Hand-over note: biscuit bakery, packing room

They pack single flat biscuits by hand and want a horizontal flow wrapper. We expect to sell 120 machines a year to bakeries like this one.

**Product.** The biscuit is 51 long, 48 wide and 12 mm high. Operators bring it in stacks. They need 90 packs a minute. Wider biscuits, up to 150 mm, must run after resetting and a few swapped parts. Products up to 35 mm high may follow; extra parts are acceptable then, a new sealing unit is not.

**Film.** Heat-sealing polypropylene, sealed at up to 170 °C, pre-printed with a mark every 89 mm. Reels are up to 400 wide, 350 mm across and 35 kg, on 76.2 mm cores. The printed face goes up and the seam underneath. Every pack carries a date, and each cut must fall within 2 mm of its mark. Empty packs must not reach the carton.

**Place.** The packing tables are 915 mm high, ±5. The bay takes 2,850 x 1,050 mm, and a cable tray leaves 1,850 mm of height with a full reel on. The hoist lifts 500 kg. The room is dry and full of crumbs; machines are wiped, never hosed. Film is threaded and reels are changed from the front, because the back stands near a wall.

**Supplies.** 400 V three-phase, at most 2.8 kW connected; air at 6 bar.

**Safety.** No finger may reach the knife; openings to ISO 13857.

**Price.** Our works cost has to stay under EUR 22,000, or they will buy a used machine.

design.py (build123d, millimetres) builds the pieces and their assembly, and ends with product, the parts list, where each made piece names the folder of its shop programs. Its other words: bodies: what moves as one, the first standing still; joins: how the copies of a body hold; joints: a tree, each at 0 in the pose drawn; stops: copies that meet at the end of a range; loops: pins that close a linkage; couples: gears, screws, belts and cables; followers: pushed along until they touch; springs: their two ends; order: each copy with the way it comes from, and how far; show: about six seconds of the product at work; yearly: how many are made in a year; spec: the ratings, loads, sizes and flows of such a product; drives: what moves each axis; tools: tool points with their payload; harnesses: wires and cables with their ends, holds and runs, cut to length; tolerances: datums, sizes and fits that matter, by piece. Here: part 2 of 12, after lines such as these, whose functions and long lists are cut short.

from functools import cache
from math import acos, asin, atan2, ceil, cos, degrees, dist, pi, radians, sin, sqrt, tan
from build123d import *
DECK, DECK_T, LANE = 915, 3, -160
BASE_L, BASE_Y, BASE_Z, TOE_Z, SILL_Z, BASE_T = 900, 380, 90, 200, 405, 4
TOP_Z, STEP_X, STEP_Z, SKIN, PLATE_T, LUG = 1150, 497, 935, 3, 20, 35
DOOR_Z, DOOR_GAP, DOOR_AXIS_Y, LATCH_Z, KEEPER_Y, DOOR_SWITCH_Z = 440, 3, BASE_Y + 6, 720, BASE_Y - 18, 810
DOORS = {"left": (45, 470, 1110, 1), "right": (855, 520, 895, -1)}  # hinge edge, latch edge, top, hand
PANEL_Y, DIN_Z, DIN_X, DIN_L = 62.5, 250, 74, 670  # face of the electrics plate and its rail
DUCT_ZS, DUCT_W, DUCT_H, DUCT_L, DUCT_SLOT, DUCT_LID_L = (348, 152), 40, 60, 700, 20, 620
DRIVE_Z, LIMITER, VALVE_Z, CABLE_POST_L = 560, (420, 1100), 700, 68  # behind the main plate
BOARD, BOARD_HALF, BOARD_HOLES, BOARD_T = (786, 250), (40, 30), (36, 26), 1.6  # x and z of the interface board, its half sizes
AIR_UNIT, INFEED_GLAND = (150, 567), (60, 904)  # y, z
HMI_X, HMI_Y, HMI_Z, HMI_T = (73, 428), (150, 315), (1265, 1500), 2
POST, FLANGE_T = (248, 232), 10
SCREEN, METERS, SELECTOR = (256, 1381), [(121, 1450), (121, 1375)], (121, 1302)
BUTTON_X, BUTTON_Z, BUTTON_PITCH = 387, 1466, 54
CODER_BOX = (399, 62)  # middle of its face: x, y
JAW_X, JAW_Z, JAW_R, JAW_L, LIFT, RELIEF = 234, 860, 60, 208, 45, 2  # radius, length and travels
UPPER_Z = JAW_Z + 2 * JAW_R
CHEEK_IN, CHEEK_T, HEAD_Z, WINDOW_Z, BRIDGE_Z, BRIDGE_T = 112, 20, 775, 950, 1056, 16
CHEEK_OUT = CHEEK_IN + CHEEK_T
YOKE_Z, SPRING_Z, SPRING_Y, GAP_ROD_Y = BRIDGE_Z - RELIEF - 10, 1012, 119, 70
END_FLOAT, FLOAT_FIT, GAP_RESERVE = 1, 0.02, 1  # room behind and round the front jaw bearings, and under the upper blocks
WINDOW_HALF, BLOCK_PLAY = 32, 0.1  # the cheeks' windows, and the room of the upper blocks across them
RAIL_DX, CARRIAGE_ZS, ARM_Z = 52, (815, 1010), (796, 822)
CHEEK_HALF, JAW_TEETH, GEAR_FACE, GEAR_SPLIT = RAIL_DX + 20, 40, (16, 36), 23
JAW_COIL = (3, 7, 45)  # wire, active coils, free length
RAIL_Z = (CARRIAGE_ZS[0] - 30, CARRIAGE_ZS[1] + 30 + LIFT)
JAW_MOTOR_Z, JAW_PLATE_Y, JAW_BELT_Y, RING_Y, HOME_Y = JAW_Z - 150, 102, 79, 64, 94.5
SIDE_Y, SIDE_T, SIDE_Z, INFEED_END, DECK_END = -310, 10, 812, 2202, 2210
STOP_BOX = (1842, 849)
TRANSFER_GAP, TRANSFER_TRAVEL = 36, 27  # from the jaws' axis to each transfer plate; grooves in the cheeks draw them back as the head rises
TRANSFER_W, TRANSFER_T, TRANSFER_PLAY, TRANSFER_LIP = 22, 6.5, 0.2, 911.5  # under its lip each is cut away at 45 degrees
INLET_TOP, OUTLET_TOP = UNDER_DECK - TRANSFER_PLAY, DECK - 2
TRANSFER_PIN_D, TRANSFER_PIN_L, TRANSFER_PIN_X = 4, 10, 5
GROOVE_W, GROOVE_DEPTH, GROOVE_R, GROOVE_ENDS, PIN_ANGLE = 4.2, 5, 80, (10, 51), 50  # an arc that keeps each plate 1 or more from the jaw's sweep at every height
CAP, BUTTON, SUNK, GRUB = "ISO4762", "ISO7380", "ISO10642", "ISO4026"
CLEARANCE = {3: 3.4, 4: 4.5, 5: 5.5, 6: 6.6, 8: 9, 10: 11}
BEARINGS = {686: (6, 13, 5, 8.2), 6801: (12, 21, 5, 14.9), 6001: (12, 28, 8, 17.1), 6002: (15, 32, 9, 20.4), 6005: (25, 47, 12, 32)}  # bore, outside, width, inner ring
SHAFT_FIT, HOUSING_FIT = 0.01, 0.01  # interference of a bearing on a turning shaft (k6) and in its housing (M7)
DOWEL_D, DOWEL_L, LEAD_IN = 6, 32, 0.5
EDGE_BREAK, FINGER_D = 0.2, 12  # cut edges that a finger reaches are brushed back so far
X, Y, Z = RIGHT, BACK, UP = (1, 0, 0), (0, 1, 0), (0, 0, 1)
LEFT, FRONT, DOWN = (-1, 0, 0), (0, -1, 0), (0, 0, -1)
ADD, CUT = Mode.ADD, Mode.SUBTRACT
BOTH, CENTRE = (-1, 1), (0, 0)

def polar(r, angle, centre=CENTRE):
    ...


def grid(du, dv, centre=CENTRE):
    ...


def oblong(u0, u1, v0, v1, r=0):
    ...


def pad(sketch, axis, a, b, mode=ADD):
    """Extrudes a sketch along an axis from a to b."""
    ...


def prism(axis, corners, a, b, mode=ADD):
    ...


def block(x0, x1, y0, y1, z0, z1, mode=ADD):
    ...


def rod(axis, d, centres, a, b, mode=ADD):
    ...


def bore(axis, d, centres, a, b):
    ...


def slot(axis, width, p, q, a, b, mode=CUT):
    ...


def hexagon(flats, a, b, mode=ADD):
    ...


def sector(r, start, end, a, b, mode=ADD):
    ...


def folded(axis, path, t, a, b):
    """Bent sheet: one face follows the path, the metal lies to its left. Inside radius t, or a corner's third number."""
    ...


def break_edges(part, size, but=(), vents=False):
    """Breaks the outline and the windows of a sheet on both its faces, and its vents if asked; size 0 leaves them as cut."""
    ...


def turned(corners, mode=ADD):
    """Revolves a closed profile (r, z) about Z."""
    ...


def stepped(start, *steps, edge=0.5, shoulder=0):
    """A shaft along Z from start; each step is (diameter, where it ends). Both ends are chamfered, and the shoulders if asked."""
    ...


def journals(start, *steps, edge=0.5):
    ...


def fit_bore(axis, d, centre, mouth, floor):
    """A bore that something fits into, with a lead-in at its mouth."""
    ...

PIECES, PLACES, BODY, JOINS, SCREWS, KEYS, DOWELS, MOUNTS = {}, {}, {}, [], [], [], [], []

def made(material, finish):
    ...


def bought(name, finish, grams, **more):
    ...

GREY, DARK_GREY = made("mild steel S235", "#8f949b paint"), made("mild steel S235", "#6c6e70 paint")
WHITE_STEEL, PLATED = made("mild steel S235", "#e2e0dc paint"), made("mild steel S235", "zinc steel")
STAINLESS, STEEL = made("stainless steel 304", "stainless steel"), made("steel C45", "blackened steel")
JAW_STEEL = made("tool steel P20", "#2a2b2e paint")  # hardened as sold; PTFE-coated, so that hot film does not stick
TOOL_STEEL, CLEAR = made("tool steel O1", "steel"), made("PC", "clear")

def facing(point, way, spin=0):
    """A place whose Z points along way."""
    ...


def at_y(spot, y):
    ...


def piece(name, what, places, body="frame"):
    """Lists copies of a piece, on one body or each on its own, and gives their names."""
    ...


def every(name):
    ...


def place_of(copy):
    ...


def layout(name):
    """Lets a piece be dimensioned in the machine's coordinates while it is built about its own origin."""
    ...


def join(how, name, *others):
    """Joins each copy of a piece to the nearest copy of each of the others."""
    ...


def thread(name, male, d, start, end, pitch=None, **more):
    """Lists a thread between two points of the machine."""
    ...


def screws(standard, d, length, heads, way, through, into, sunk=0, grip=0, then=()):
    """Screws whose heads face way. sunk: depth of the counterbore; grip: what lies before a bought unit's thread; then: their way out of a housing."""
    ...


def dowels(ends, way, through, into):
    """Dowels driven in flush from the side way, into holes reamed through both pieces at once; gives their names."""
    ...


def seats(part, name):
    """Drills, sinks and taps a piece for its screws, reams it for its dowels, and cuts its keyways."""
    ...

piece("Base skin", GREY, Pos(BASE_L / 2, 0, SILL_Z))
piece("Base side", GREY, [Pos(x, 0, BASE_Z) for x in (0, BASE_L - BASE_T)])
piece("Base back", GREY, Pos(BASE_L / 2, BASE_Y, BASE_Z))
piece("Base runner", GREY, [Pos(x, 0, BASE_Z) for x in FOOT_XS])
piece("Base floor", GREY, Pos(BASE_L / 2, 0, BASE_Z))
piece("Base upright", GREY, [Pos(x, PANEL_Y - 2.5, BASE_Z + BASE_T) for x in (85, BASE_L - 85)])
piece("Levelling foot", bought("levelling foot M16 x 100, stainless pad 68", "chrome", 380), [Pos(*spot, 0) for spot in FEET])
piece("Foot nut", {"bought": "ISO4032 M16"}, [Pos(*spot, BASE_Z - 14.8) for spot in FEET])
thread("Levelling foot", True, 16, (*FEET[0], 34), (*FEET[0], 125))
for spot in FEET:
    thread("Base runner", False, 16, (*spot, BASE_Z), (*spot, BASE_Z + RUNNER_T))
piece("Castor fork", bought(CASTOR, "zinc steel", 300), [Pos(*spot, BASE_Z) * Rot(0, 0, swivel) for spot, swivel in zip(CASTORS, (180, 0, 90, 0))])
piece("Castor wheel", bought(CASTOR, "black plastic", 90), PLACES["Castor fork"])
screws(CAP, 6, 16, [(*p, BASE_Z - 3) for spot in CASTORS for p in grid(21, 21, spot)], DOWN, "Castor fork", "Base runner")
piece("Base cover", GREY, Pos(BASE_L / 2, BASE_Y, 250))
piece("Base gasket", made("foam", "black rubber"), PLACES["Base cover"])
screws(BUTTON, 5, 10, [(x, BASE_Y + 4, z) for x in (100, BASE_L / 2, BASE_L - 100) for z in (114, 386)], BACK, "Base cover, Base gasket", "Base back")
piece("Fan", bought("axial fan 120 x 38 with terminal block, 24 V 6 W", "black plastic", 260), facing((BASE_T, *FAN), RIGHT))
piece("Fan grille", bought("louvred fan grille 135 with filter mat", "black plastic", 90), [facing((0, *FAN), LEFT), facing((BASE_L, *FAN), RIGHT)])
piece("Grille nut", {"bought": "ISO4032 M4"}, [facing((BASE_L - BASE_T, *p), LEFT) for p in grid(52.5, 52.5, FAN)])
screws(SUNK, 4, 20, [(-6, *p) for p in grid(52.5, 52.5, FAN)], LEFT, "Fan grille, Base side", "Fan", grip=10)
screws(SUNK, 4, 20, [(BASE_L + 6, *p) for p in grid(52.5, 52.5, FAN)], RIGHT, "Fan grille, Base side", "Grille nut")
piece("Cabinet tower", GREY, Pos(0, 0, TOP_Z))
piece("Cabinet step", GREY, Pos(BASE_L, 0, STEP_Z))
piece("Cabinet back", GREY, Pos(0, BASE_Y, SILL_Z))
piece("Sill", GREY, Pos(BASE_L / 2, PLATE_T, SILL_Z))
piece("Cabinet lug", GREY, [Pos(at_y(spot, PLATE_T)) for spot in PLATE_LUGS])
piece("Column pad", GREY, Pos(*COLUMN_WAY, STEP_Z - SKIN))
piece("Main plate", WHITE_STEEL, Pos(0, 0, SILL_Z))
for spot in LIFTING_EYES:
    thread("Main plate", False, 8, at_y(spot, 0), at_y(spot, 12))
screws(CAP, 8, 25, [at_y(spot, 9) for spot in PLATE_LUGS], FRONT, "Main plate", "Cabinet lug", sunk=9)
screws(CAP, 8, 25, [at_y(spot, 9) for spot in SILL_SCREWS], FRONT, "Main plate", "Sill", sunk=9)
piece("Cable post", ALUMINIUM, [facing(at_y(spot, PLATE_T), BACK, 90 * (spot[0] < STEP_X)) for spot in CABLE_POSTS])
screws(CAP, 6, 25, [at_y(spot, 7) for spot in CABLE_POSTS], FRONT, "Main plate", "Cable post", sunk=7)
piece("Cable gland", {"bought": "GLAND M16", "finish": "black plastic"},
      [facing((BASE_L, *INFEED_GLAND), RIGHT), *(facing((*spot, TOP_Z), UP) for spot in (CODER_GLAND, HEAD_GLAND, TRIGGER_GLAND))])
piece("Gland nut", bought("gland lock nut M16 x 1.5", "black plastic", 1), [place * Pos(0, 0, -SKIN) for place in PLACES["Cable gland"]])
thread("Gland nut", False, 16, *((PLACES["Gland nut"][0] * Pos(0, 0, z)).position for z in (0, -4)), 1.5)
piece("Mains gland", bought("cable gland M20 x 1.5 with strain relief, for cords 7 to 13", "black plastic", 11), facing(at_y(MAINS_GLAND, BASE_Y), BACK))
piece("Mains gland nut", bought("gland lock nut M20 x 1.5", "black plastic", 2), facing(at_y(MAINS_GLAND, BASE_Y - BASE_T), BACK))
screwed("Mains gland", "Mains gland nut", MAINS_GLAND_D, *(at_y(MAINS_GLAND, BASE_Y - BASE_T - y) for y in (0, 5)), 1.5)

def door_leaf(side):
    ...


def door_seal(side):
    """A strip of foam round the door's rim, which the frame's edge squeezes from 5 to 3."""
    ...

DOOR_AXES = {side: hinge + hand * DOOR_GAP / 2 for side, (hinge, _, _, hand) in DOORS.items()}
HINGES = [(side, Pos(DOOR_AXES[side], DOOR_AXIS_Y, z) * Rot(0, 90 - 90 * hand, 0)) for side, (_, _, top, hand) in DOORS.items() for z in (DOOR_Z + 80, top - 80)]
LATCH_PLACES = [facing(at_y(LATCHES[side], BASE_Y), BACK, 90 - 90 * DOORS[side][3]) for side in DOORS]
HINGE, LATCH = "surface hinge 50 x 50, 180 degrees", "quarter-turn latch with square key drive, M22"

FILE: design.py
def make_left_door(edge=EDGE_BREAK):
    with BuildPart() as part:
        with layout("Left door"):
            door_leaf("left")
        break_edges(part, edge)
        seats(part, "Left door")
    return part.part


piece("Left door", GREY, Pos(DOOR_AXES["left"], BASE_Y, DOOR_Z), "left door")


def make_right_door(edge=EDGE_BREAK):
    with BuildPart() as part:
        with layout("Right door"):
            door_leaf("right")
        break_edges(part, edge)
        seats(part, "Right door")
    return part.part


piece("Right door", GREY, Pos(DOOR_AXES["right"], BASE_Y, DOOR_Z), "right door")


def make_left_door_seal():
    with BuildPart() as part:
        with layout("Left door seal"):
            door_seal("left")
    return part.part


def make_right_door_seal():
    with BuildPart() as part:
        with layout("Right door seal"):
            door_seal("right")
    return part.part


for door, grams in (("Left door", 13), ("Right door", 9)):
    piece(f"{door} seal", bought(f"self-adhesive EPDM foam strip 10 x 5, for the {door.lower()}", "black rubber", grams, material="foam"), PLACES[door], door.lower())
    join("glue", f"{door} seal", door)


def make_door_hinge_base():
    with BuildPart() as part:
        block(-25, -5.5, -6, 0, -25, 25)
        for side in BOTH:
            block(-6, 0, -5, 0, side * 10.1, side * 25)
            rod(Z, 10, CENTRE, side * 10.1, side * 25)
        rod(Z, 5, CENTRE, -11, 11)
        seats(part, "Door hinge base")
    return part.part


piece("Door hinge base", bought(HINGE, "black paint", 40), [place for _, place in HINGES])


def make_door_hinge_leaf():
    with BuildPart() as part:
        block(5.5, 25, -6, 0, -25, 25)
        block(0, 6, -5, 0, -10, 10)
        rod(Z, 10, CENTRE, -10, 10)
        bore(Z, 5.1, CENTRE, -10, 10)
        seats(part, "Door hinge leaf")
    return part.part


piece("Door hinge leaf", bought(HINGE, "black paint", 35), [place for _, place in HINGES], [f"{side} door" for side, _ in HINGES])
for side, place in HINGES:
    screws(SUNK, 5, 10, [(place * Pos(-16, 0, z)).position for z in (-15, 15)], BACK, "Door hinge base", "Cabinet back")
    screws(SUNK, 5, 10, [(place * Pos(16, 0, z)).position for z in (-15, 15)], BACK, "Door hinge leaf", f"{side.title()} door")


def make_latch_housing():
    with BuildPart() as part:
        stepped(-17.9, (22, 0), (28, 4), edge=1)
        bore(Z, 14.1, CENTRE, -18, 4)
        sector(9.1, -15, 105, -18, -14, CUT)
    return part.part


piece("Latch housing", bought(LATCH, "chrome", 35), LATCH_PLACES, [f"{side} door" for side in DOORS])


def make_latch_cam():
    with BuildPart() as part:
        rod(Z, 14, CENTRE, -18, -2)
        block(-4, 4, -4, 4, -2, 4)
        sector(9, -15, 15, -18, -14.2)
        prism(Z, oblong(-10, 45, -8, 8, 6), -21, -18)
    return part.part


piece("Latch cam", bought(LATCH, "zinc steel", 30), LATCH_PLACES, [f"{side} latch" for side in DOORS])


def make_latch_keeper():
    with BuildPart() as part:
        with layout("Latch keeper"):
            ramps = [(BASE_Y - SKIN, -40), (KEEPER_Y + 8, -40), (KEEPER_Y, -10), (KEEPER_Y, 10), (KEEPER_Y + 8, 40), (BASE_Y - SKIN, 40)]
            prism(X, [(y, LATCH_Z + z) for y, z in ramps], DOORS["left"][1], DOORS["right"][1])
    return part.part


piece("Latch keeper", GREY, Pos(STEP_X, KEEPER_Y, LATCH_Z))
join("weld", "Latch keeper", "Cabinet back")


def make_door_switch():
    # On the post between the doors; an open door stops the drives
    with BuildPart() as part:
        prism(Z, oblong(-8, 8, -25, 25, 3), 0, 30)
        seats(part, "Door switch")
    return part.part


piece("Door switch", bought("coded magnetic safety switch 24 V, 2 NC, with lead", "#c81e28 plastic", 45),
      [facing((latch + hand * 10, BASE_Y - SKIN, DOOR_SWITCH_Z), FRONT) for _, latch, _, hand in DOORS.values()])


def make_door_magnet():
    with BuildPart() as part:
        prism(Z, oblong(-6.5, 6.5, -25, 25, 3), 0, 31)
        seats(part, "Door magnet")
    return part.part


piece("Door magnet", bought("coded magnet in a housing 13 x 50", "#c81e28 plastic", 30),
      [facing((latch - hand * 14, BASE_Y - 2, DOOR_SWITCH_Z), FRONT) for _, latch, _, hand in DOORS.values()], [f"{side} door" for side in DOORS])
for side, switch, magnet in zip(DOORS, PLACES["Door switch"], PLACES["Door magnet"]):
    for place, sheet, unit, wall in ((switch, "Cabinet back", "Door switch", SKIN), (magnet, f"{side.title()} door", "Door magnet", 2)):
        screws(BUTTON, 4, 10, [(place * Pos(0, end * 17, -wall)).position for end in BOTH], BACK, sheet, unit, grip=wall)


def make_panel_nut():
    with BuildPart() as part:
        hexagon(27, -6, 0)
        bore(Z, 22, CENTRE, -6, 0)
    return part.part


piece("Panel nut", bought("panel nut M22 x 1.5", "black plastic", 4), [])


def panel_nut(device, wall):
    """The nut that draws a 22 mm device against its panel."""
    for copy in every(device):
        place = place_of(copy) * Pos(0, 0, -wall)
        nut, = piece("Panel nut", PIECES["Panel nut"], place, BODY[copy])
        thread(nut, False, 22, place.position, (place * Pos(0, 0, -6)).position, 1.5)
        thread(copy, True, 22, place.position, (place_of(copy) * Pos(0, 0, -16)).position, 1.5)


panel_nut("Latch housing", 2)


# ---- Control panel on its post
HMI_SECTION = [(HMI_Y[1], HMI_Z[1]), (HMI_Y[0], HMI_Z[1]), (HMI_Y[0], HMI_Z[0]), (HMI_Y[1], HMI_Z[0])]
BUTTONS = [(BUTTON_X, BUTTON_Z - k * BUTTON_PITCH) for k in range(4)]


def on_panel(spot):
    return facing(at_y(spot, HMI_Y[0]), FRONT)


def clips(w, h):
    """Barbs at the top and bottom of an instrument's body, which catch behind the panel."""
    for side in BOTH:
        prism(X, [(side * h, -HMI_T), (side * (h + 0.9), -HMI_T), (side * h, -HMI_T - 6)], -w, w)


def make_post_flange():
    with BuildPart() as part:
        prism(Z, oblong(-67, 67, -62, 62, 4), 0, FLANGE_T)
        bore(Z, 44, CENTRE, 0, FLANGE_T)
        seats(part, "Post flange")
    return part.part


piece("Post flange", DARK_GREY, [Pos(*POST, TOP_Z), Pos(*POST, HMI_Z[0]) * Rot(180, 0, 0)])


def make_panel_post():
    with BuildPart() as part:
        turned(oblong(24, 27, 0, HMI_Z[0] - TOP_Z - 2 * FLANGE_T))
    return part.part


piece("Panel post", DARK_GREY, Pos(*POST, TOP_Z + FLANGE_T))


def make_panel_shell(edge=EDGE_BREAK):
    with BuildPart() as part:
        with layout("Panel shell"):
            face = HMI_Y[0], HMI_Y[0] + HMI_T
            folded(X, [(HMI_Y[1], HMI_Z[1] - 20), *HMI_SECTION, (HMI_Y[1], HMI_Z[0] + 20)], HMI_T, HMI_X[0] + HMI_T, HMI_X[1] - HMI_T)
            bore(Y, 22.5, [*BUTTONS, SELECTOR], *face)  # 22 mm devices, IEC 60947-5-1
            for x, z in [*BUTTONS, SELECTOR]:
                block(x - 1.6, x + 1.6, *face, z, z + 12.9, CUT)
            for x, z in METERS:
                block(x - 22.65, x + 22.65, *face, z - 22.65, z + 22.65, CUT)  # cut-out 45 x 45, IEC 61554
            block(SCREEN[0] - 86.3, SCREEN[0] + 86.3, *face, SCREEN[1] - 66.3, SCREEN[1] + 66.3, CUT)
            bore(Z, 44, POST, HMI_Z[0], HMI_Z[0] + HMI_T)
        break_edges(part, edge)
        seats(part, "Panel shell")
    return part.part


piece("Panel shell", STAINLESS, Pos(HMI_X[0], HMI_Y[0], HMI_Z[0]))


def make_panel_end():
    with BuildPart() as part:
        with layout("Panel end"):
            prism(X, oblong(*HMI_Y, *HMI_Z, 2 * HMI_T), HMI_X[0], HMI_X[0] + HMI_T)
    return part.part


piece("Panel end", STAINLESS, [Pos(x, HMI_Y[0], HMI_Z[0]) for x in (HMI_X[0], HMI_X[1] - HMI_T)])


def make_panel_back(edge=EDGE_BREAK):
    with BuildPart() as part:
        with layout("Panel back"):
            prism(Y, oblong(*HMI_X, HMI_Z[0] + 4, HMI_Z[1] - 4, 3), HMI_Y[1], HMI_Y[1] + 1.5)
        break_edges(part, edge)
        seats(part, "Panel back")
    return part.part


piece("Panel back", STAINLESS, Pos(HMI_X[0], HMI_Y[1], HMI_Z[0]))
join("weld", "Post flange", "Panel post")
join("weld", "Panel end", "Panel shell")
screws(CAP, 6, 12, [(*p, TOP_Z - SKIN) for p in grid(52, 45, POST)], DOWN, "Cabinet tower", "Post flange", then=[(0, 0, -50)])
screws(CAP, 6, 12, [(*p, HMI_Z[0] + HMI_T) for p in grid(52, 45, POST)], UP, "Panel shell", "Post flange", then=[(0, 0, 40)])
screws(BUTTON, 4, 8, [(x, HMI_Y[1] + 1.5, z) for x in (HMI_X[0] + 30, HMI_X[1] - 30) for z in (HMI_Z[0] + 13, HMI_Z[1] - 13)], BACK, "Panel back", "Panel shell")
TOUCH, PUSH = "touchscreen 7 inch, 24 V 7 W", "22 mm control switch with legend holder, 24 V"


def make_touchscreen():
    with BuildPart() as part:
        prism(Z, oblong(-91, 91, -71, 71, 4), 0, 7)
        chamfer(part.edges().group_by(Axis.Z)[-1], 2)
        block(-86, 86, -66, 66, -36, 0)
        block(-69, 69, -35, 50, 3, 7, CUT)
        clips(30, 66)
    return part.part


piece("Touchscreen", bought(TOUCH, "#2c2a2b plastic", 560), on_panel(SCREEN))


def make_touchscreen_glass():
    with BuildPart() as part:
        block(-69, 69, -35, 50, 3, 4.5)
    return part.part


piece("Touchscreen glass", bought(TOUCH, "#807a80 plastic", 40), on_panel(SCREEN))


def make_temperature_controller():
    with BuildPart() as part:
        prism(Z, oblong(-24, 24, -24, 24, 2), 0, 6)
        block(-22.4, 22.4, -22.4, 22.4, -60, 0)
        block(-20, 20, -9, 20, 5.5, 6, CUT)
        rod(Z, 6, [(10 * k - 15, -16) for k in range(4)], 6, 6.8)
        clips(8, 22.4)
    return part.part


piece("Temperature controller", bought("PID temperature controller 48 x 48, 24 V, type K input, SSR output", "#1d1818 plastic", 120), [on_panel(spot) for spot in METERS])


def make_switch_body():
    with BuildPart() as part:
        stepped(-42, (19, -18), (22, 0), (29, 9))
        prism(Z, oblong(-14, 14, 0, 30, 3), 0, 2)
        bore(Z, 21, CENTRE, 3, 9)
        block(-11, 11, 17, 27, 1, 2, CUT)
    return part.part


piece("Switch body", bought(PUSH, "black plastic", 22), [on_panel(spot) for spot in (*BUTTONS[:3], SELECTOR)])


def make_switch_legend():
    with BuildPart() as part:
        block(-11, 11, 17, 27, 1, 2.2)
    return part.part


piece("Switch legend", bought(PUSH, "white plastic", 1), PLACES["Switch body"])


def make_start_button():
    with BuildPart() as part:
        stepped(3, (21, 11), edge=1)
    return part.part


piece("Start button", bought(PUSH, "#2f8a66 plastic", 3), on_panel(BUTTONS[0]))


def make_stop_button():
    with BuildPart() as part:
        stepped(3, (21, 13), edge=1)
    return part.part


piece("Stop button", bought(PUSH, "#c4161f plastic", 3), on_panel(BUTTONS[1]))


def make_reset_button():
    with BuildPart() as part:
        stepped(3, (21, 11), edge=1)
    return part.part


piece("Reset button", bought(PUSH, "#2f86d4 plastic", 3), on_panel(BUTTONS[2]))


def make_selector_knob():
    with BuildPart() as part:
        stepped(3, (21, 11), edge=1)
        slot(Z, 7, (0, -9), (0, 9), 11, 23, ADD)
    return part.part


piece("Selector knob", bought(PUSH, "black plastic", 4), on_panel(SELECTOR) * Rot(0, 0, 45))
STOP, STOP_PLACES = "emergency stop 22 mm, twist release, 2 NC, 24 V", [on_panel(BUTTONS[3]), facing(at_y(STOP_BOX, SIDE_Y - 65), FRONT)]


def make_emergency_stop_body():
    with BuildPart() as part:
        stepped(-44, (19, -18), (22, 0), (54, 1.5), (29, 14))
    return part.part


piece("Emergency stop body", bought(STOP, "#dcae14 plastic", 40), STOP_PLACES)


def make_emergency_stop_cap():
    with BuildPart() as part:
        turned([(0, 14), (11, 14), (11, 19), (19, 21), (19, 31, 4), (0, 33)])
    return part.part


piece("Emergency stop cap", bought(STOP, "#b8232a plastic", 12), STOP_PLACES)
panel_nut("Switch body", HMI_T)
panel_nut("Emergency stop body", HMI_T)
join("snap", "Touchscreen", "Panel shell")
join("snap", "Temperature controller", "Panel shell")
CODER_CONTROL = "date coder control unit, 230 V 60 W"


def make_coder_control_case():
    with BuildPart() as part:
        prism(Y, oblong(-62, 62, 0, 89, 9), 0, 12)
        prism(Y, oblong(-60, 60, 0, 87, 8), 12, 110)
        prism(Y, oblong(-54, 54, 8, 81, 4), 0, 3, CUT)
        block(11, 32, 0.5, 3, 54, 74)
        seats(part, "Coder control case")
    return part.part


piece("Coder control case", bought(CODER_CONTROL, "#17181d plastic", 900), Pos(*CODER_BOX, TOP_Z))


def make_coder_control_face():
    with BuildPart() as part:
        prism(Y, oblong(-54, 54, 8, 81, 4), 1.5, 3)
        block(11, 32, 0, 3, 54, 74, CUT)
    return part.part


piece("Coder control face", bought(CODER_CONTROL, "#62b4ea plastic", 20), Pos(*CODER_BOX, TOP_Z))


def make_coder_control_keys():
    with BuildPart() as part:
        block(6, 38, 1.2, 1.5, 19, 31)
        for k in range(3):
            prism(Y, oblong(6 + 11.5 * k, 15 + 11.5 * k, 19, 31, 2), 0.2, 1.2)
    return part.part


piece("Coder control keys", bought(CODER_CONTROL, "#b9607c plastic", 2), Pos(*CODER_BOX, TOP_Z))
screws(BUTTON, 4, 10, [(CODER_BOX[0] + side * 35, CODER_BOX[1] + 60, TOP_Z - SKIN) for side in BOTH], DOWN, "Cabinet tower", "Coder control case", grip=SKIN, then=[(0, 0, -50)])


# ---- Electrics in the base
DEVICE_HEIGHTS = {"Circuit breaker": 82, "Heater breaker": 82, "Contactor": 77, "Solid state relay": 80, "Power supply": 84, "Terminal strip": 56, "Motion controller": 84, "Safety relay": 84}
STRIP_WAYS, STRIP_PITCH, STRIP_ROW, STRIP_DEPTH = 14, 6, 14, 46
STRIP_NETS = {"Terminal strip-1": ["L1_ON", "L2_ON", "L3_ON", "L1", "L2", "L3", *["N"] * 3, *["PE"] * 5],  # from the left; each way feeds through from its upper clamp to its lower
              "Terminal strip-2": [*["+24V"] * 7, *["0V"] * 7]}


def on_plate(x, z=DIN_Z):
    return facing((x, PANEL_Y, z), BACK)


def rail_device(width, height, depth, nose):
    """A housing that snaps on a DIN rail 35 x 7.5, with a terminal shelf above and below its nose."""
    block(-width / 2, width / 2, -height / 2, height / 2, 4.5, depth - nose)
    block(-width / 2, width / 2, -22.5, 22.5, depth - nose, depth)
    prism(X, [(-17.8, 4.5), (-17, 6.4), (-17.6, 6.4), (-17.6, 7.5), (17.6, 7.5), (17.6, 6.4), (17, 6.4), (17.8, 4.5)], -width / 2, width / 2, CUT)


def terminals(count, pitch, v, top):
    bore(Z, min(6, pitch - 2), [((k - (count - 1) / 2) * pitch, side * v) for k in range(count) for side in BOTH], top - 4, top)


def make_electrics_plate():
    with BuildPart() as part:
        with layout("Electrics plate"):
            prism(Y, oblong(70, BASE_L - 70, 130, 370, 4), PANEL_Y - 2.5, PANEL_Y)
            bore(Y, 4.2, grid(*BOARD_HOLES, BOARD), PANEL_Y - 2.5, PANEL_Y)
        seats(part, "Electrics plate")
    return part.part


piece("Electrics plate", made("galvanised steel DX51D", "zinc steel"), Pos(BASE_L / 2, PANEL_Y, 250))
screws(CAP, 6, 12, [(place.position.X, PANEL_Y, z) for place in PLACES["Base upright"] for z in (145, 355)], BACK, "Electrics plate", "Base upright")


def make_servo_drive():
    with BuildPart() as part:
        block(-25, 25, -90, 90, 0, 4)
        block(-25, 25, -75, 75, 4, 150)
        for k in range(4):
            block(-23 + 4 * k, -21 + 4 * k, -75, 75, 8, 70, CUT)
        for v in (-45, -5, 35):
            block(-18, -6, v, v + 30, 150, 160)
            block(4, 18, v, v + 24, 150, 155)
        seats(part, "Servo drive")
    return part.part


piece("Servo drive", bought("servo drive 230 V 750 W with safe torque off", "#34363a plastic", 1100), [facing((660 + 62 * k, PLATE_T, DRIVE_Z), BACK) for k in range(3)])
screws(BUTTON, 4, 10, [(place * Pos(0, side * 83, 4)).position for place in PLACES["Servo drive"] for side in BOTH], BACK, "Servo drive", "Main plate")


def make_temperature_limiter():
    # Cuts both heater circuits at 230 C, whatever the controllers and relays do, until it is reset by hand
    with BuildPart() as part:
        block(-35, 35, -30, 30, 0, 50)
        block(-8, 8, -42, 42, 0, 4)
        rod(Z, 8, (20, -12), 50, 54)
        seats(part, "Temperature limiter")
    return part.part


piece("Temperature limiter", bought("thermal cut-out: safety temperature limiter, two type K inputs, two contacts 230 V 5 A, with terminals", "light grey plastic", 210),
      facing(at_y(LIMITER, PLATE_T), BACK))
screws(BUTTON, 4, 10, [(LIMITER[0], PLATE_T + 4, LIMITER[1] + side * 36) for side in BOTH], BACK, "Temperature limiter", "Main plate")


def make_din_rail():
    with BuildPart() as part:
        half = [(13.5, 0), (13.5, 6.5), (17.5, 6.5), (17.5, 7.5), (12.5, 7.5), (12.5, 1)]
        prism(X, half + [(-u, v) for u, v in half[::-1]], -DIN_L / 2, DIN_L / 2)
        seats(part, "DIN rail")
    return part.part


piece("DIN rail", bought("DIN rail 35 x 7.5, 670 long", "zinc steel", 237), on_plate(DIN_X + DIN_L / 2))
screws(BUTTON, 4, 5, [(DIN_X + x, PANEL_Y + 1, DIN_Z) for x in (45, DIN_L / 2, DIN_L - 45)], BACK, "DIN rail", "Electrics plate")


def make_wiring_duct():
    with BuildPart() as part:
        block(-DUCT_L / 2, DUCT_L / 2, -DUCT_W / 2, DUCT_W / 2, 0, DUCT_H)
        block(-DUCT_L / 2, DUCT_L / 2, 1.5 - DUCT_W / 2, DUCT_W / 2 - 1.5, 2, DUCT_H, CUT)
        for side in BOTH:  # grooves for the lid
            block(-DUCT_L / 2, DUCT_L / 2, side * (DUCT_W / 2 - 0.6), side * DUCT_W / 2, DUCT_H - 6, DUCT_H - 3, CUT)
        with Locations((0, 0, 35)), GridLocations(DUCT_SLOT, 0, DUCT_L // DUCT_SLOT - 1, 1):
            Box(13, DUCT_W, 52, mode=CUT)
        seats(part, "Wiring duct")
    return part.part


piece("Wiring duct", bought("slotted wiring duct 40 x 60, 700 long", "grey plastic", 290), [on_plate(BASE_L / 2, z) for z in DUCT_ZS])
screws(BUTTON, 4, 5, [(BASE_L / 2 + side * 300, PANEL_Y + 2, z) for side in BOTH for z in DUCT_ZS], BACK, "Wiring duct", "Electrics plate")


def make_duct_lid():
    # Ends short of the duct, where the leads come out to the interface board
    half = [(DUCT_W / 2, 0), (DUCT_W / 2, -3), (DUCT_W / 2 - 0.5, -3), (DUCT_W / 2, -6), (DUCT_W / 2 + 1.2, -6), (DUCT_W / 2 + 1.2, 1.5)]
    with BuildPart() as part:
        prism(X, half + [(-u, v) for u, v in half[::-1]], 0, DUCT_LID_L)
    return part.part


piece("Duct lid", bought("snap-on lid for wiring duct 40, 620 long", "grey plastic", 65, material="PVC"), [place * Pos(-DUCT_L / 2, 0, DUCT_H) for place in PLACES["Wiring duct"]])
join("snap", "Duct lid", "Wiring duct")


def make_circuit_breaker():
    with BuildPart() as part:
        rail_device(53.5, DEVICE_HEIGHTS["Circuit breaker"], 74, 22)
        block(-22, 22, -10, -2, 74, 83)
        terminals(3, 18, 32, 52)
    return part.part


piece("Circuit breaker", bought("miniature circuit breaker 3-pole 400 V C6", "light grey plastic", 330), [on_plate(540), on_plate(600)])


def make_heater_breaker():
    # Trips on a heater's leak to earth, whatever state its slip ring is in
    with BuildPart() as part:
        rail_device(17.5, DEVICE_HEIGHTS["Heater breaker"], 74, 22)
        block(-5, 5, -10, -2, 74, 83)
        rod(Z, 6, (0, 12), 74, 76)  # test button
        terminals(2, 8, 32, 52)
    return part.part


piece("Heater breaker", bought("residual-current circuit breaker (RCBO) 1-pole and neutral, 230 V C6, 30 mA", "light grey plastic", 130), on_plate(640))


def make_contactor():
    with BuildPart() as part:
        rail_device(45, DEVICE_HEIGHTS["Contactor"], 93, 20)
        terminals(4, 10, 30, 73)
    return part.part


piece("Contactor", bought("contactor 3-pole 400 V 12 A, coil 24 V", "#4a4c50 plastic", 340), on_plate(480))


def make_solid_state_relay():
    with BuildPart() as part:
        rail_device(22.5, DEVICE_HEIGHTS["Solid state relay"], 105, 12)
        terminals(2, 10, 31, 93)
    return part.part


piece("Solid state relay", bought("solid-state relay 230 V 10 A with heat sink, input 24 V", "black plastic", 190), [on_plate(240), on_plate(280)])


def make_power_supply():
    with BuildPart() as part:
        rail_device(55, DEVICE_HEIGHTS["Power supply"], 105, 8)
        terminals(4, 8, 33, 97)
    return part.part


piece("Power supply", bought("power supply 230 V to 24 V 100 W", "aluminium", 420), on_plate(200))


def make_terminal_strip():
    with BuildPart() as part:
        rail_device(STRIP_WAYS * STRIP_PITCH + 2, DEVICE_HEIGHTS["Terminal strip"], STRIP_DEPTH, 8)
        terminals(STRIP_WAYS, STRIP_PITCH, STRIP_ROW, STRIP_DEPTH)
        with GridLocations(STRIP_PITCH, STRIP_PITCH, STRIP_WAYS, 2):
            bore(Z, 2.5, CENTRE, STRIP_DEPTH - 13, STRIP_DEPTH)  # two rows of sockets for the bridges
    return part.part


piece("Terminal strip", bought("terminal strip, 14 feed-through ways 2.5 mm2 with bridge sockets", "#a9a59a plastic", 150), [on_plate(700), on_plate(120)])


def strip_ways(strip, net):
    """Where along the rail the ways of a net lie."""
    return [place_of(strip).position.X + STRIP_PITCH * (k - (STRIP_WAYS - 1) / 2) for k, name in enumerate(STRIP_NETS[strip]) if name == net]


def make_terminal_bridge():
    # Joins three ways; staggered in the two rows, bridges join all the ways of a net
    with BuildPart() as part:
        block(0.5 - 1.5 * STRIP_PITCH, 1.5 * STRIP_PITCH - 0.5, -2, 2, 0, 4)
        with GridLocations(STRIP_PITCH, 0, 3, 1):
            rod(Z, 2.52, CENTRE, -12, 0)
    return part.part


for strip, nets in STRIP_NETS.items():
    for net in dict.fromkeys(nets):
        for k, x in enumerate(strip_ways(strip, net)[1::2]):
            bridge, = piece("Terminal bridge", bought("insulated plug-in terminal bridge, 3 ways, 24 A", "#c81e28 plastic", 3), on_plate(x) * Pos(0, BOTH[k % 2] * STRIP_PITCH / 2, STRIP_DEPTH))
            join("press", bridge, strip)


def make_motion_controller():
    with BuildPart() as part:
        rail_device(110, DEVICE_HEIGHTS["Motion controller"], 88, 12)
        terminals(20, 5, 33, 76)
    return part.part


piece("Motion controller", bought("motion controller, 3 axes, 24 V 15 W", "#34363a plastic", 520), on_plate(400))


def make_safety_relay():
    with BuildPart() as part:
        rail_device(45, DEVICE_HEIGHTS["Safety relay"], 115, 20)
        terminals(11, 3.5, 33, 95)
    return part.part


piece("Safety relay", bought("safety relay for eight two-channel switches, 24 V 3 W", "#dcae14 plastic", 180), on_plate(320))
RAIL_DEVICES = "Circuit breaker, Heater breaker, Contactor, Solid state relay, Power supply, Terminal strip, Motion controller, Safety relay"
for name in RAIL_DEVICES.split(", "):
    join("snap", name, "DIN rail")


def make_board_standoff():
    with BuildPart() as part:
        turned(oblong(1.5, 2.1, 0, 8))
        seats(part, "Board standoff")
    return part.part


piece("Board standoff", {"bought": "STANDOFF M3x8"}, [facing(at_y(spot, PANEL_Y - 2.5), BACK) for spot in grid(*BOARD_HOLES, BOARD)])


def make_interface_board():
    # Fuses the 24 V for the sensors, shows their states and drives the reject valve
    with BuildPart() as part:
        prism(Z, oblong(*(side * half for half in BOARD_HALF for side in BOTH), 2), 0, BOARD_T)
        seats(part, "Interface board")
    return part.part


piece("Interface board", made("FR4", "green plastic"), on_plate(*BOARD) * Pos(0, 0, 5.5))
join("press", "Board standoff", "Electrics plate")
screws(BUTTON, 3, 6, [at_y(spot, PANEL_Y + 5.5 + BOARD_T) for spot in grid(*BOARD_HOLES, BOARD)], BACK, "Interface board", "Board standoff", grip=BOARD_T)


# ---- Air
AIR = "filter regulator G1/4 with shut-off valve, 6 bar"


def make_air_regulator():
    with BuildPart() as part:
        prism(Z, oblong(-20, 20, -20, 20, 4), -22, 22)
        turned([(0, -98), (4, -98), (4, -82), (13, -74), (13, -22), (0, -22)])
        rod(X, 10, (0, -48), 0, 30)
        rod(X, 12, CENTRE, -34, 38)
        rod(Z, 12, CENTRE, 22, 36)
        rod(Y, 12, CENTRE, 20, 45)  # coupling plug for the air line
        bore(Y, 7, CENTRE, -3.5, 45)
        bore(X, 6, CENTRE, -34, 0)
        seats(part, "Air regulator")
    return part.part


piece("Air regulator", bought(AIR, "#56606c paint", 320), Pos(BASE_L + 20, *AIR_UNIT))


def make_air_regulator_knob():
    with BuildPart() as part:
        stepped(0, (42, 27), edge=4)
        bore(Z, 4, [polar(22, 30 * k) for k in range(12)], 0, 27)
        bore(Z, 11.98, CENTRE, 0, 14)
    return part.part


piece("Air regulator knob", bought(AIR, "black plastic", 25), facing((BASE_L + 44, *AIR_UNIT), RIGHT))


def make_air_shutoff_knob():
    with BuildPart() as part:
        stepped(0, (32, 34), edge=2)
        bore(Z, 11.98, CENTRE, 0, 14)
    return part.part


piece("Air shutoff knob", bought(AIR, "#8a1f1f plastic", 15), Pos(BASE_L + 20, AIR_UNIT[0], AIR_UNIT[1] + 22))
join("press", "Air regulator", "Air regulator knob", "Air shutoff knob")


def make_reject_valve():
    # Inside the cabinet
    with BuildPart() as part:
        block(-13, 13, -30, 30, 0, 18)
        block(-11, 11, 30, 60, 1, 29)
        rod(Z, 11, [(0, -9), (0, 9)], 18, 34)
        bore(Z, 4, [(0, -9), (0, 9)], 11, 34)
        bore(Y, 3, (0, 13), -9, 9)
        seats(part, "Reject valve")
    return part.part


piece("Reject valve", bought("solenoid valve 3/2 G1/8, 24 V 2 W", "aluminium", 130), facing((BASE_L - SKIN, AIR_UNIT[0], VALVE_Z), LEFT))
screws(BUTTON, 4, 10, [(BASE_L - SKIN, AIR_UNIT[0], AIR_UNIT[1] + side * 15) for side in BOTH], LEFT, "Cabinet step", "Air regulator", grip=SKIN)
screws(BUTTON, 4, 10, [(BASE_L, AIR_UNIT[0], VALVE_Z + side * 22) for side in BOTH], RIGHT, "Cabinet step", "Reject valve", grip=SKIN)


# ---- Jaw head: rides on two rails on the main plate and carries its own servo
RAIL_XS, CHEEK_BACK, CHEEK_FRONT = [JAW_X + side * RAIL_DX for side in BOTH], LANE + CHEEK_OUT, LANE - CHEEK_OUT
LOWER, UPPER = facing((JAW_X, LANE, JAW_Z), BACK, -90), facing((JAW_X, LANE, UPPER_Z), BACK, 90)  # X points at the nip
LINEAR_GUIDE, JAW_BODIES = "profile rail 15 x 300 with two square blocks", ["lower jaw", "upper jaw"]


def rail_section(play):
    half = [(7.5 + play, 0), (7.5 + play, -5), (5 + play, -7.5), (5 + play, -9), (7.5 + play, -11.5), (7.5 + play, -15 - play)]
    return half + [(-x, y) for x, y in half[::-1]]


def jaw_bearing_seat(z, mouth, floats):
    """Seat of a 6005. The rear bearings locate the shafts; the front ones slide as these grow."""
    _, outside, width, _ = BEARINGS[6005]
    fit_bore(Y, outside + (FLOAT_FIT if floats else -HOUSING_FIT), (0, z), mouth, width + END_FLOAT * floats)
    bore(Y, 42, (0, z), width, CHEEK_T)


def groove_centre(side, top):
    """Of the groove for the transfer plate on that side of the jaws, whose top lies at that height."""
    x, z = polar(-GROOVE_R, PIN_ANGLE, (TRANSFER_GAP + TRANSFER_PIN_X, top - TRANSFER_T / 2))
    return side * x, z

def cheek(floats):
    """A side frame of the head, with the lower bearing's seat, the window for the upper block, and the grooves that keep the transfer plates clear of the jaw."""
    half = [(CHEEK_HALF, HEAD_Z, 4), (CHEEK_HALF, BRIDGE_Z), (WINDOW_HALF, BRIDGE_Z), (WINDOW_HALF, WINDOW_Z - GAP_RESERVE, 8.5)]
    prism(Y, half + [(-x, *rest) for x, *rest in half[::-1]], 0, CHEEK_T)
    jaw_bearing_seat(JAW_Z, 0, floats)
    for side, top in zip(BOTH[::-1] if floats else BOTH, (OUTLET_TOP, INLET_TOP)):
        with BuildSketch(mode=Mode.PRIVATE) as groove:
            start, end = (90 - side * (90 - angle) for angle in GROOVE_ENDS)
            with BuildLine(mode=Mode.PRIVATE) as track:
                CenterArc(groove_centre(side, top), GROOVE_R, start, end - start)
            SlotArc(track.wire(), GROOVE_W)
        pad(groove.sketch_local, Y, 0, GROOVE_DEPTH, CUT)


def jaw_block(floats):
    """Carries the upper shaft and lifts against its spring in a jam."""
    half = WINDOW_HALF - BLOCK_PLAY / 2
    prism(Y, [(-half, WINDOW_Z - UPPER_Z, 9), (half, WINDOW_Z - UPPER_Z, 9), (half, YOKE_Z - UPPER_Z), (-half, YOKE_Z - UPPER_Z)], -6, CHEEK_T)
    block(-38, 38, -6, -0.1, WINDOW_Z - UPPER_Z, YOKE_Z - UPPER_Z)
    jaw_bearing_seat(0, -6, floats)
    bore(Z, 17, (0, SPRING_Y - CHEEK_IN), SPRING_Z - UPPER_Z, YOKE_Z - UPPER_Z)


def servo(frame, spigot, shaft_d, shaft_l, gear_l, motor_l):
    """Case of a servo with its planetary reducer; the output faces -Z."""
    stepped(-3, (spigot, 0), (frame, gear_l))
    prism(Z, oblong(-frame / 2, frame / 2, -frame / 2, frame / 2, 8), gear_l - 22, gear_l + motor_l)
    for z in (gear_l + motor_l - 52, gear_l + motor_l - 22):
        block(frame / 2, frame / 2 + 14, -11, 11, z, z + 18)
    bore(Z, shaft_d + 0.1, CENTRE, -3, shaft_l)


def make_head_rail():
    with BuildPart() as part:
        prism(Z, rail_section(0), 0, RAIL_Z[1] - RAIL_Z[0])
        seats(part, "Head rail")
    return part.part


piece("Head rail", bought(LINEAR_GUIDE, "steel", 430), [Pos(x, 0, RAIL_Z[0]) for x in RAIL_XS])


def make_head_carriage():
    with BuildPart() as part:
        block(-17, 17, CHEEK_BACK, -4.3, -30, 30)
        prism(Z, rail_section(0.03), -30, 30, CUT)
        with Locations((0, -21.5, 30)):
            hexagon(7, 0, 3)
            stepped(3, (4, 6), (6, 10), edge=1)  # grease nipple
        seats(part, "Head carriage")
    return part.part


piece("Head carriage", bought(LINEAR_GUIDE, "steel", 180), [Pos(x, 0, z) * Rot(0, turn, 0) for x in RAIL_XS for z, turn in zip(CARRIAGE_ZS, (0, 180))], "head")


def make_head_stop():
    with BuildPart() as part:
        stepped(0, (20, 26))
        seats(part, "Head stop")
    return part.part


piece("Head stop", STEEL, [facing((x, 0, z), FRONT) for x in RAIL_XS for z in (RAIL_Z[0] - 10, RAIL_Z[1] + 10)])


def make_rear_cheek():
    with BuildPart() as part:
        with Locations((0, 0, -JAW_Z)):
            cheek(floats=False)
        seats(part, "Rear cheek")
    return part.part


piece("Rear cheek", PLATED, Pos(JAW_X, LANE + CHEEK_IN, JAW_Z), "head")


def make_front_cheek():
    with BuildPart() as part:
        with Locations((0, 0, -JAW_Z)):
            cheek(floats=True)
        seats(part, "Front cheek")
    return part.part


piece("Front cheek", PLATED, Pos(JAW_X, LANE - CHEEK_IN, JAW_Z) * Rot(0, 0, 180), "head")


def make_head_tie():
    with BuildPart() as part:
        block(-40, 40, -CHEEK_IN, CHEEK_IN, 0, 20)
        seats(part, "Head tie")
    return part.part


piece("Head tie", PLATED, Pos(JAW_X, LANE, HEAD_Z), "head")


def make_head_bridge():
    with BuildPart() as part:
        block(-50, 50, -CHEEK_OUT, CHEEK_OUT, 0, BRIDGE_T)
        bore(Z, 20, [(0, side * SPRING_Y) for side in BOTH], 0, BRIDGE_T)
        bore(Z, CLEARANCE[10], [(0, side * GAP_ROD_Y) for side in BOTH], 0, BRIDGE_T)
        seats(part, "Head bridge")
    return part.part


piece("Head bridge", PLATED, Pos(JAW_X, LANE, BRIDGE_Z), "head")


def make_head_arm():
    # Reaches through the main plate to the servo and the jack
    with BuildPart() as part:
        block(-25, 25, 0, JAW_PLATE_Y - CHEEK_BACK, 0, ARM_Z[1] - ARM_Z[0])
        bore(Z, 8, (0, HOME_Y - CHEEK_BACK), 0, ARM_Z[1] - ARM_Z[0])
        seats(part, "Head arm")
    return part.part


piece("Head arm", PLATED, Pos(JAW_X, CHEEK_BACK, ARM_Z[0]), "head")
screws(CAP, 4, 20, [(x, -9.7, z) for x in RAIL_XS for z in range(RAIL_Z[0] + 30, RAIL_Z[1], 60)], FRONT, "Head rail", "Main plate", sunk=5.3)
screws(CAP, 8, 25, [(place * Pos(0, 0, 13)).position for place in PLACES["Head stop"]], FRONT, "Head stop", "Main plate", sunk=13)
screws(CAP, 4, 20, [at_y(p, CHEEK_BACK - 15) for x in RAIL_XS for z in CARRIAGE_ZS for p in grid(13, 13, (x, z))], FRONT, "Rear cheek", "Head carriage", sunk=5, grip=15)
screws(CAP, 8, 25, [(JAW_X + side * 15, CHEEK_BACK - 9, HEAD_Z + 10) for side in BOTH], BACK, "Rear cheek", "Head tie", sunk=9)
screws(CAP, 8, 25, [(JAW_X + side * 15, CHEEK_FRONT + 9, HEAD_Z + 10) for side in BOTH], FRONT, "Front cheek", "Head tie", sunk=9)
screws(CAP, 8, 25, [(JAW_X + side * 13, CHEEK_BACK - 11, sum(ARM_Z) / 2) for side in BOTH], FRONT, "Rear cheek", "Head arm", sunk=9)
TIE_DOWELS = [dowels([(JAW_X + side * 30, y, HEAD_Z + 10) for side in BOTH], way, name, "Head tie")
              for y, way, name in ((CHEEK_BACK, BACK, "Rear cheek"), (CHEEK_FRONT, FRONT, "Front cheek"))]


def make_jaw_block():
    with BuildPart() as part:
        jaw_block(floats=False)
        seats(part, "Jaw block")
    return part.part


piece("Jaw block", made("phosphor bronze", "bronze"), Pos(JAW_X, LANE + CHEEK_IN, UPPER_Z), "yoke")


def make_front_jaw_block():
    with BuildPart() as part:
        jaw_block(floats=True)
        seats(part, "Front jaw block")
    return part.part


piece("Front jaw block", made("phosphor bronze", "bronze"), Pos(JAW_X, LANE - CHEEK_IN, UPPER_Z) * Rot(0, 0, 180), "yoke")


def make_jaw_yoke():
    with BuildPart() as part:
        block(-30, 30, -CHEEK_OUT, CHEEK_OUT, 0, 10)
        bore(Z, 21, [(0, side * SPRING_Y) for side in BOTH], 0, 10)
        bore(Z, 8, [(0, side * GAP_ROD_Y) for side in BOTH], 0, 10)
        seats(part, "Jaw yoke")
    return part.part


piece("Jaw yoke", PLATED, Pos(JAW_X, LANE, YOKE_Z), "yoke")
JAW_SPRINGS, JAW_SPRING_L = [(JAW_X, LANE + side * SPRING_Y) for side in BOTH], 38


def make_jaw_spring():
    with BuildPart() as part:
        turned(oblong(8 - JAW_COIL[0], 8, 0, JAW_SPRING_L))
    return part.part


piece("Jaw spring", made("spring steel", "blackened steel"), [Pos(*spot, SPRING_Z) for spot in JAW_SPRINGS], "head")
GAP_RODS, GAP_THREAD, GAP_NUT_H = [(JAW_X, LANE + side * GAP_ROD_Y) for side in BOTH], (23, 42), 5


def make_gap_rod():
    # The yoke hangs on two of these; their nuts set the gap between the jaws at each end
    with BuildPart() as part:
        stepped(0, (8, 7.5), (6.2, 10), (10, GAP_THREAD[0] - 2), (8.4, GAP_THREAD[0]), (10, GAP_THREAD[1]), edge=0.8)
    return part.part


piece("Gap rod", STEEL, [Pos(*spot, YOKE_Z) for spot in GAP_RODS], "yoke")


def make_gap_nut():
    with BuildPart() as part:
        hexagon(16, 0, GAP_NUT_H)
        bore(Z, 10, CENTRE, 0, GAP_NUT_H)
    return part.part


piece("Gap nut", {"bought": "ISO4035 M10x1"}, [Pos(*spot, BRIDGE_Z + BRIDGE_T + k * GAP_NUT_H) for k in range(2) for spot in GAP_RODS], "yoke")
for spot in GAP_RODS:
    thread("Jaw yoke", False, 8, (*spot, YOKE_Z), (*spot, YOKE_Z + 10))
    thread("Gap rod", True, 8, (*spot, YOKE_Z), (*spot, YOKE_Z + 7.5))
    thread("Gap rod", True, 10, *((*spot, YOKE_Z + z) for z in GAP_THREAD), 1)


def make_pressure_screw():
    with BuildPart() as part:
        stepped(-8, (9, 0), (20, 36), edge=1, shoulder=1)
        hexagon(13, 36, 44)
    return part.part


piece("Pressure screw", STEEL, [Pos(*spot, SPRING_Z + JAW_SPRING_L) for spot in JAW_SPRINGS], "head")


def make_pressure_lock_nut():
    with BuildPart() as part:
        hexagon(30, 0, 10)
        bore(Z, 20, CENTRE, 0, 10)
    return part.part


piece("Pressure lock nut", {"bought": "ISO4035 M20x1.5"}, [Pos(*spot, BRIDGE_Z + BRIDGE_T) for spot in JAW_SPRINGS], "head")
for spot in JAW_SPRINGS:
    thread("Pressure screw", True, 20, (*spot, SPRING_Z + JAW_SPRING_L), (*spot, SPRING_Z + JAW_SPRING_L + 36), 1.5)
    thread("Head bridge", False, 20, (*spot, BRIDGE_Z), (*spot, BRIDGE_Z + BRIDGE_T), 1.5)
for side, name in zip(BOTH, ("Front jaw block", "Jaw block")):
    screws(SUNK, 6, 20, [(JAW_X + dx, LANE + side * SPRING_Y, YOKE_Z + 10) for dx in (-20, 20)], UP, "Jaw yoke", name)
screws(CAP, 8, 20, [(*p, BRIDGE_Z + 7) for p in grid(41, CHEEK_IN + CHEEK_T / 2, (JAW_X, LANE))[1::2]], UP, "Head bridge", "Rear cheek", sunk=9)
screws(CAP, 8, 20, [(*p, BRIDGE_Z + 7) for p in grid(41, CHEEK_IN + CHEEK_T / 2, (JAW_X, LANE))[::2]], UP, "Head bridge", "Front cheek", sunk=9)
JAW_SEAT, BLADE_FLOOR, HEATER_AT, GEAR_END, WHEEL_Y = 19, 47, (30, 0), -CHEEK_OUT - 38, (-406, -448)
JAW_HALF, BLADE_SLOT, KNIFE_BEVEL, SHIM_T, INSULATOR_T = 11, 3.04, 2.6, 0.5, 3
SERRATION, JAW_GAP = 0.8, 0.04  # depth of the ridges; gap from crest to root, less than two plies of film
SHAFT_FLAT, SHAFT_BACK, BLADE_FOOT, JAW_EARTH = JAW_SEAT - INSULATOR_T, -10, BLADE_FLOOR + SHIM_T, (-16, 87)
HEATER_L, PROBE_AT, PROBE_L, PROBE_END, LEAD_WAYS = 180, (39, 3), 40, 93, (97, 8 - LANE)  # the leads' cross holes along the shaft
LEAD_POCKET = (8, 25, 4.5)  # half width, depth, corner radius
BOND_AT, BOND_SEAT, BOND_WAY, BOND_WAY_D = (-16.5, 81), JAW_SEAT + 7.5, (JAW_SEAT + 11.5, 98), 4.5  # earth point on the jaw's foot, and the way for its wire
JAW_JOURNALS = [(25, -CHEEK_IN - 12), (25 + SHAFT_FIT, -CHEEK_IN), (31, -JAW_L / 2), (58, JAW_L / 2), (31, CHEEK_IN), (25 + SHAFT_FIT, CHEEK_IN + 12)]


def jaw_seat():
    """Mills the middle of a jaw shaft to a flat bar, and drills the cross holes for the leads."""
    for face in (oblong(SHAFT_FLAT, 31, -31, 31), oblong(-31, SHAFT_BACK, -31, 31), oblong(-31, 31, 22, 31), oblong(-31, 31, -31, -22)):
        prism(Z, face, -JAW_L / 2 - LEAD_IN, JAW_L / 2 + LEAD_IN, CUT)
    bore(X, 7, (0, LEAD_WAYS[0]), SHAFT_BACK, SHAFT_FLAT)
    bore(Y, 6, (0, LEAD_WAYS[1]), 0, 16)


def serrations(first):
    """A jaw's face, ridged along the knife; the crests of one jaw lie in the roots of the other."""
    return [(JAW_R - 4, -JAW_HALF), *(polar(JAW_R + ((SERRATION if (k + first) % 2 else -SERRATION) - JAW_GAP) / 2, k) for k in range(-10, 11)), (JAW_R - 4, JAW_HALF)]


def jaw(first):
    foot = [(JAW_SEAT, -22), (JAW_SEAT + 8, -22), (JAW_SEAT + 8, -JAW_HALF)]
    prism(Z, [*foot, *serrations(first), *((x, -y) for x, y in foot[::-1])], -JAW_L / 2, JAW_L / 2)
    block(BLADE_FLOOR, JAW_R + 1, -BLADE_SLOT / 2, BLADE_SLOT / 2, -JAW_L / 2, JAW_L / 2, CUT)
    bore(Z, 10, HEATER_AT, -JAW_L / 2, JAW_L / 2)
    bore(Z, 4, PROBE_AT, PROBE_END - PROBE_L, JAW_L / 2)
    half, depth, r = LEAD_POCKET
    prism(X, oblong(-half, half, HEATER_L / 2, JAW_L, r), JAW_SEAT, JAW_SEAT + depth, CUT)
    bore(X, 9, BOND_AT, BOND_SEAT, JAW_SEAT + 8)  # spot face, kept bare of PTFE
    bore(Y, BOND_WAY_D, BOND_WAY, -JAW_HALF, 0)


def make_lower_jaw_shaft():
    # Carries the handwheel in front and the pulley behind
    with BuildPart() as part:
        journals(WHEEL_Y[1] - LANE + 0.5, (14, WHEEL_Y[0] - LANE), (20, GEAR_END), *JAW_JOURNALS, (25, JAW_BELT_Y - 10 - LANE), (20, JAW_BELT_Y + 20 - LANE))
        jaw_seat()
        bore(Z, 9, CENTRE, HEATER_L / 2, JAW_BELT_Y + 20 - LANE)  # way for the heater's leads
        seats(part, "Lower jaw shaft")
    return part.part


piece("Lower jaw shaft", STEEL, LOWER, "lower jaw")


def make_upper_jaw_shaft():
    with BuildPart() as part:
        journals(GEAR_END, *JAW_JOURNALS, (25, RING_Y - LANE))
        jaw_seat()
        bore(Z, 9, CENTRE, HEATER_L / 2, RING_Y - LANE)
        seats(part, "Upper jaw shaft")
    return part.part


piece("Upper jaw shaft", STEEL, UPPER, "upper jaw")


def make_lower_jaw():
    with BuildPart() as part:
        jaw(0)
        seats(part, "Lower jaw")
    return part.part


piece("Lower jaw", JAW_STEEL, LOWER, "lower jaw")


def make_upper_jaw():
    with BuildPart() as part:
        jaw(1)
        seats(part, "Upper jaw")
    return part.part


piece("Upper jaw", JAW_STEEL, UPPER, "upper jaw")


def make_anvil():
    with BuildPart() as part:
        prism(Z, [(BLADE_FOOT, -1.5), (JAW_R - 0.2, -1.5), (JAW_R, -0.7), (JAW_R, 0.7), (JAW_R - 0.2, 1.5), (BLADE_FOOT, 1.5)], -JAW_L / 2, JAW_L / 2)
    return part.part


piece("Anvil", TOOL_STEEL, LOWER, "lower jaw")


def make_knife():
    with BuildPart() as part:
        prism(Z, [(BLADE_FOOT, -1.5), (JAW_R - KNIFE_BEVEL, -1.5), (JAW_R, 0), (JAW_R - KNIFE_BEVEL, 1.5), (BLADE_FOOT, 1.5)], -JAW_L / 2, JAW_L / 2)
    return part.part


piece("Knife", TOOL_STEEL, UPPER, "upper jaw")


def make_blade_shim():
    # Sets the height of knife and anvil; its ends are folded over the jaw's
    with BuildPart() as part:
        block(BLADE_FLOOR - 3, BLADE_FOOT, -1.5, 1.5, -JAW_L / 2 - SHIM_T, JAW_L / 2 + SHIM_T)
        block(BLADE_FLOOR - 3, BLADE_FLOOR, -1.5, 1.5, -JAW_L / 2, JAW_L / 2, CUT)
    return part.part


piece("Blade shim", bought("laminated stainless shim 215 x 3 x 0.5, peels in layers of 0.05", "stainless steel", 2.4), [LOWER, UPPER], JAW_BODIES)


def make_jaw_insulator():
    # Keeps the jaw's heat out of the shaft and its bearings
    with BuildPart() as part:
        block(SHAFT_FLAT, JAW_SEAT, -22, 22, -JAW_L / 2, JAW_L / 2)
        bore(X, 7, (0, LEAD_WAYS[0]), SHAFT_FLAT, JAW_SEAT)
        seats(part, "Jaw insulator")
    return part.part


piece("Jaw insulator", made("PEEK", "#c9b99a plastic"), [LOWER, UPPER], JAW_BODIES)


def make_jaw_heater():
    with BuildPart() as part:
        stepped(-HEATER_L / 2, (9.96, HEATER_L / 2))
    return part.part


piece("Jaw heater", bought("cartridge heater 10 x 180, 230 V 250 W", "stainless steel", 75), [place * Pos(*HEATER_AT) for place in (LOWER, UPPER)], JAW_BODIES)


def make_jaw_thermocouple():
    with BuildPart() as part:
        stepped(0, (3.96, PROBE_L))
    return part.part


piece("Jaw thermocouple", bought("thermocouple type K, 4 x 40", "stainless steel", 3), [place * Pos(*PROBE_AT, PROBE_END - PROBE_L) for place in (LOWER, UPPER)], JAW_BODIES)


CARRIER_R, CARRIER_T, CARRIER_YS, CARRIER_WELL = DECK - JAW_Z, 16, (-15, 15), 18
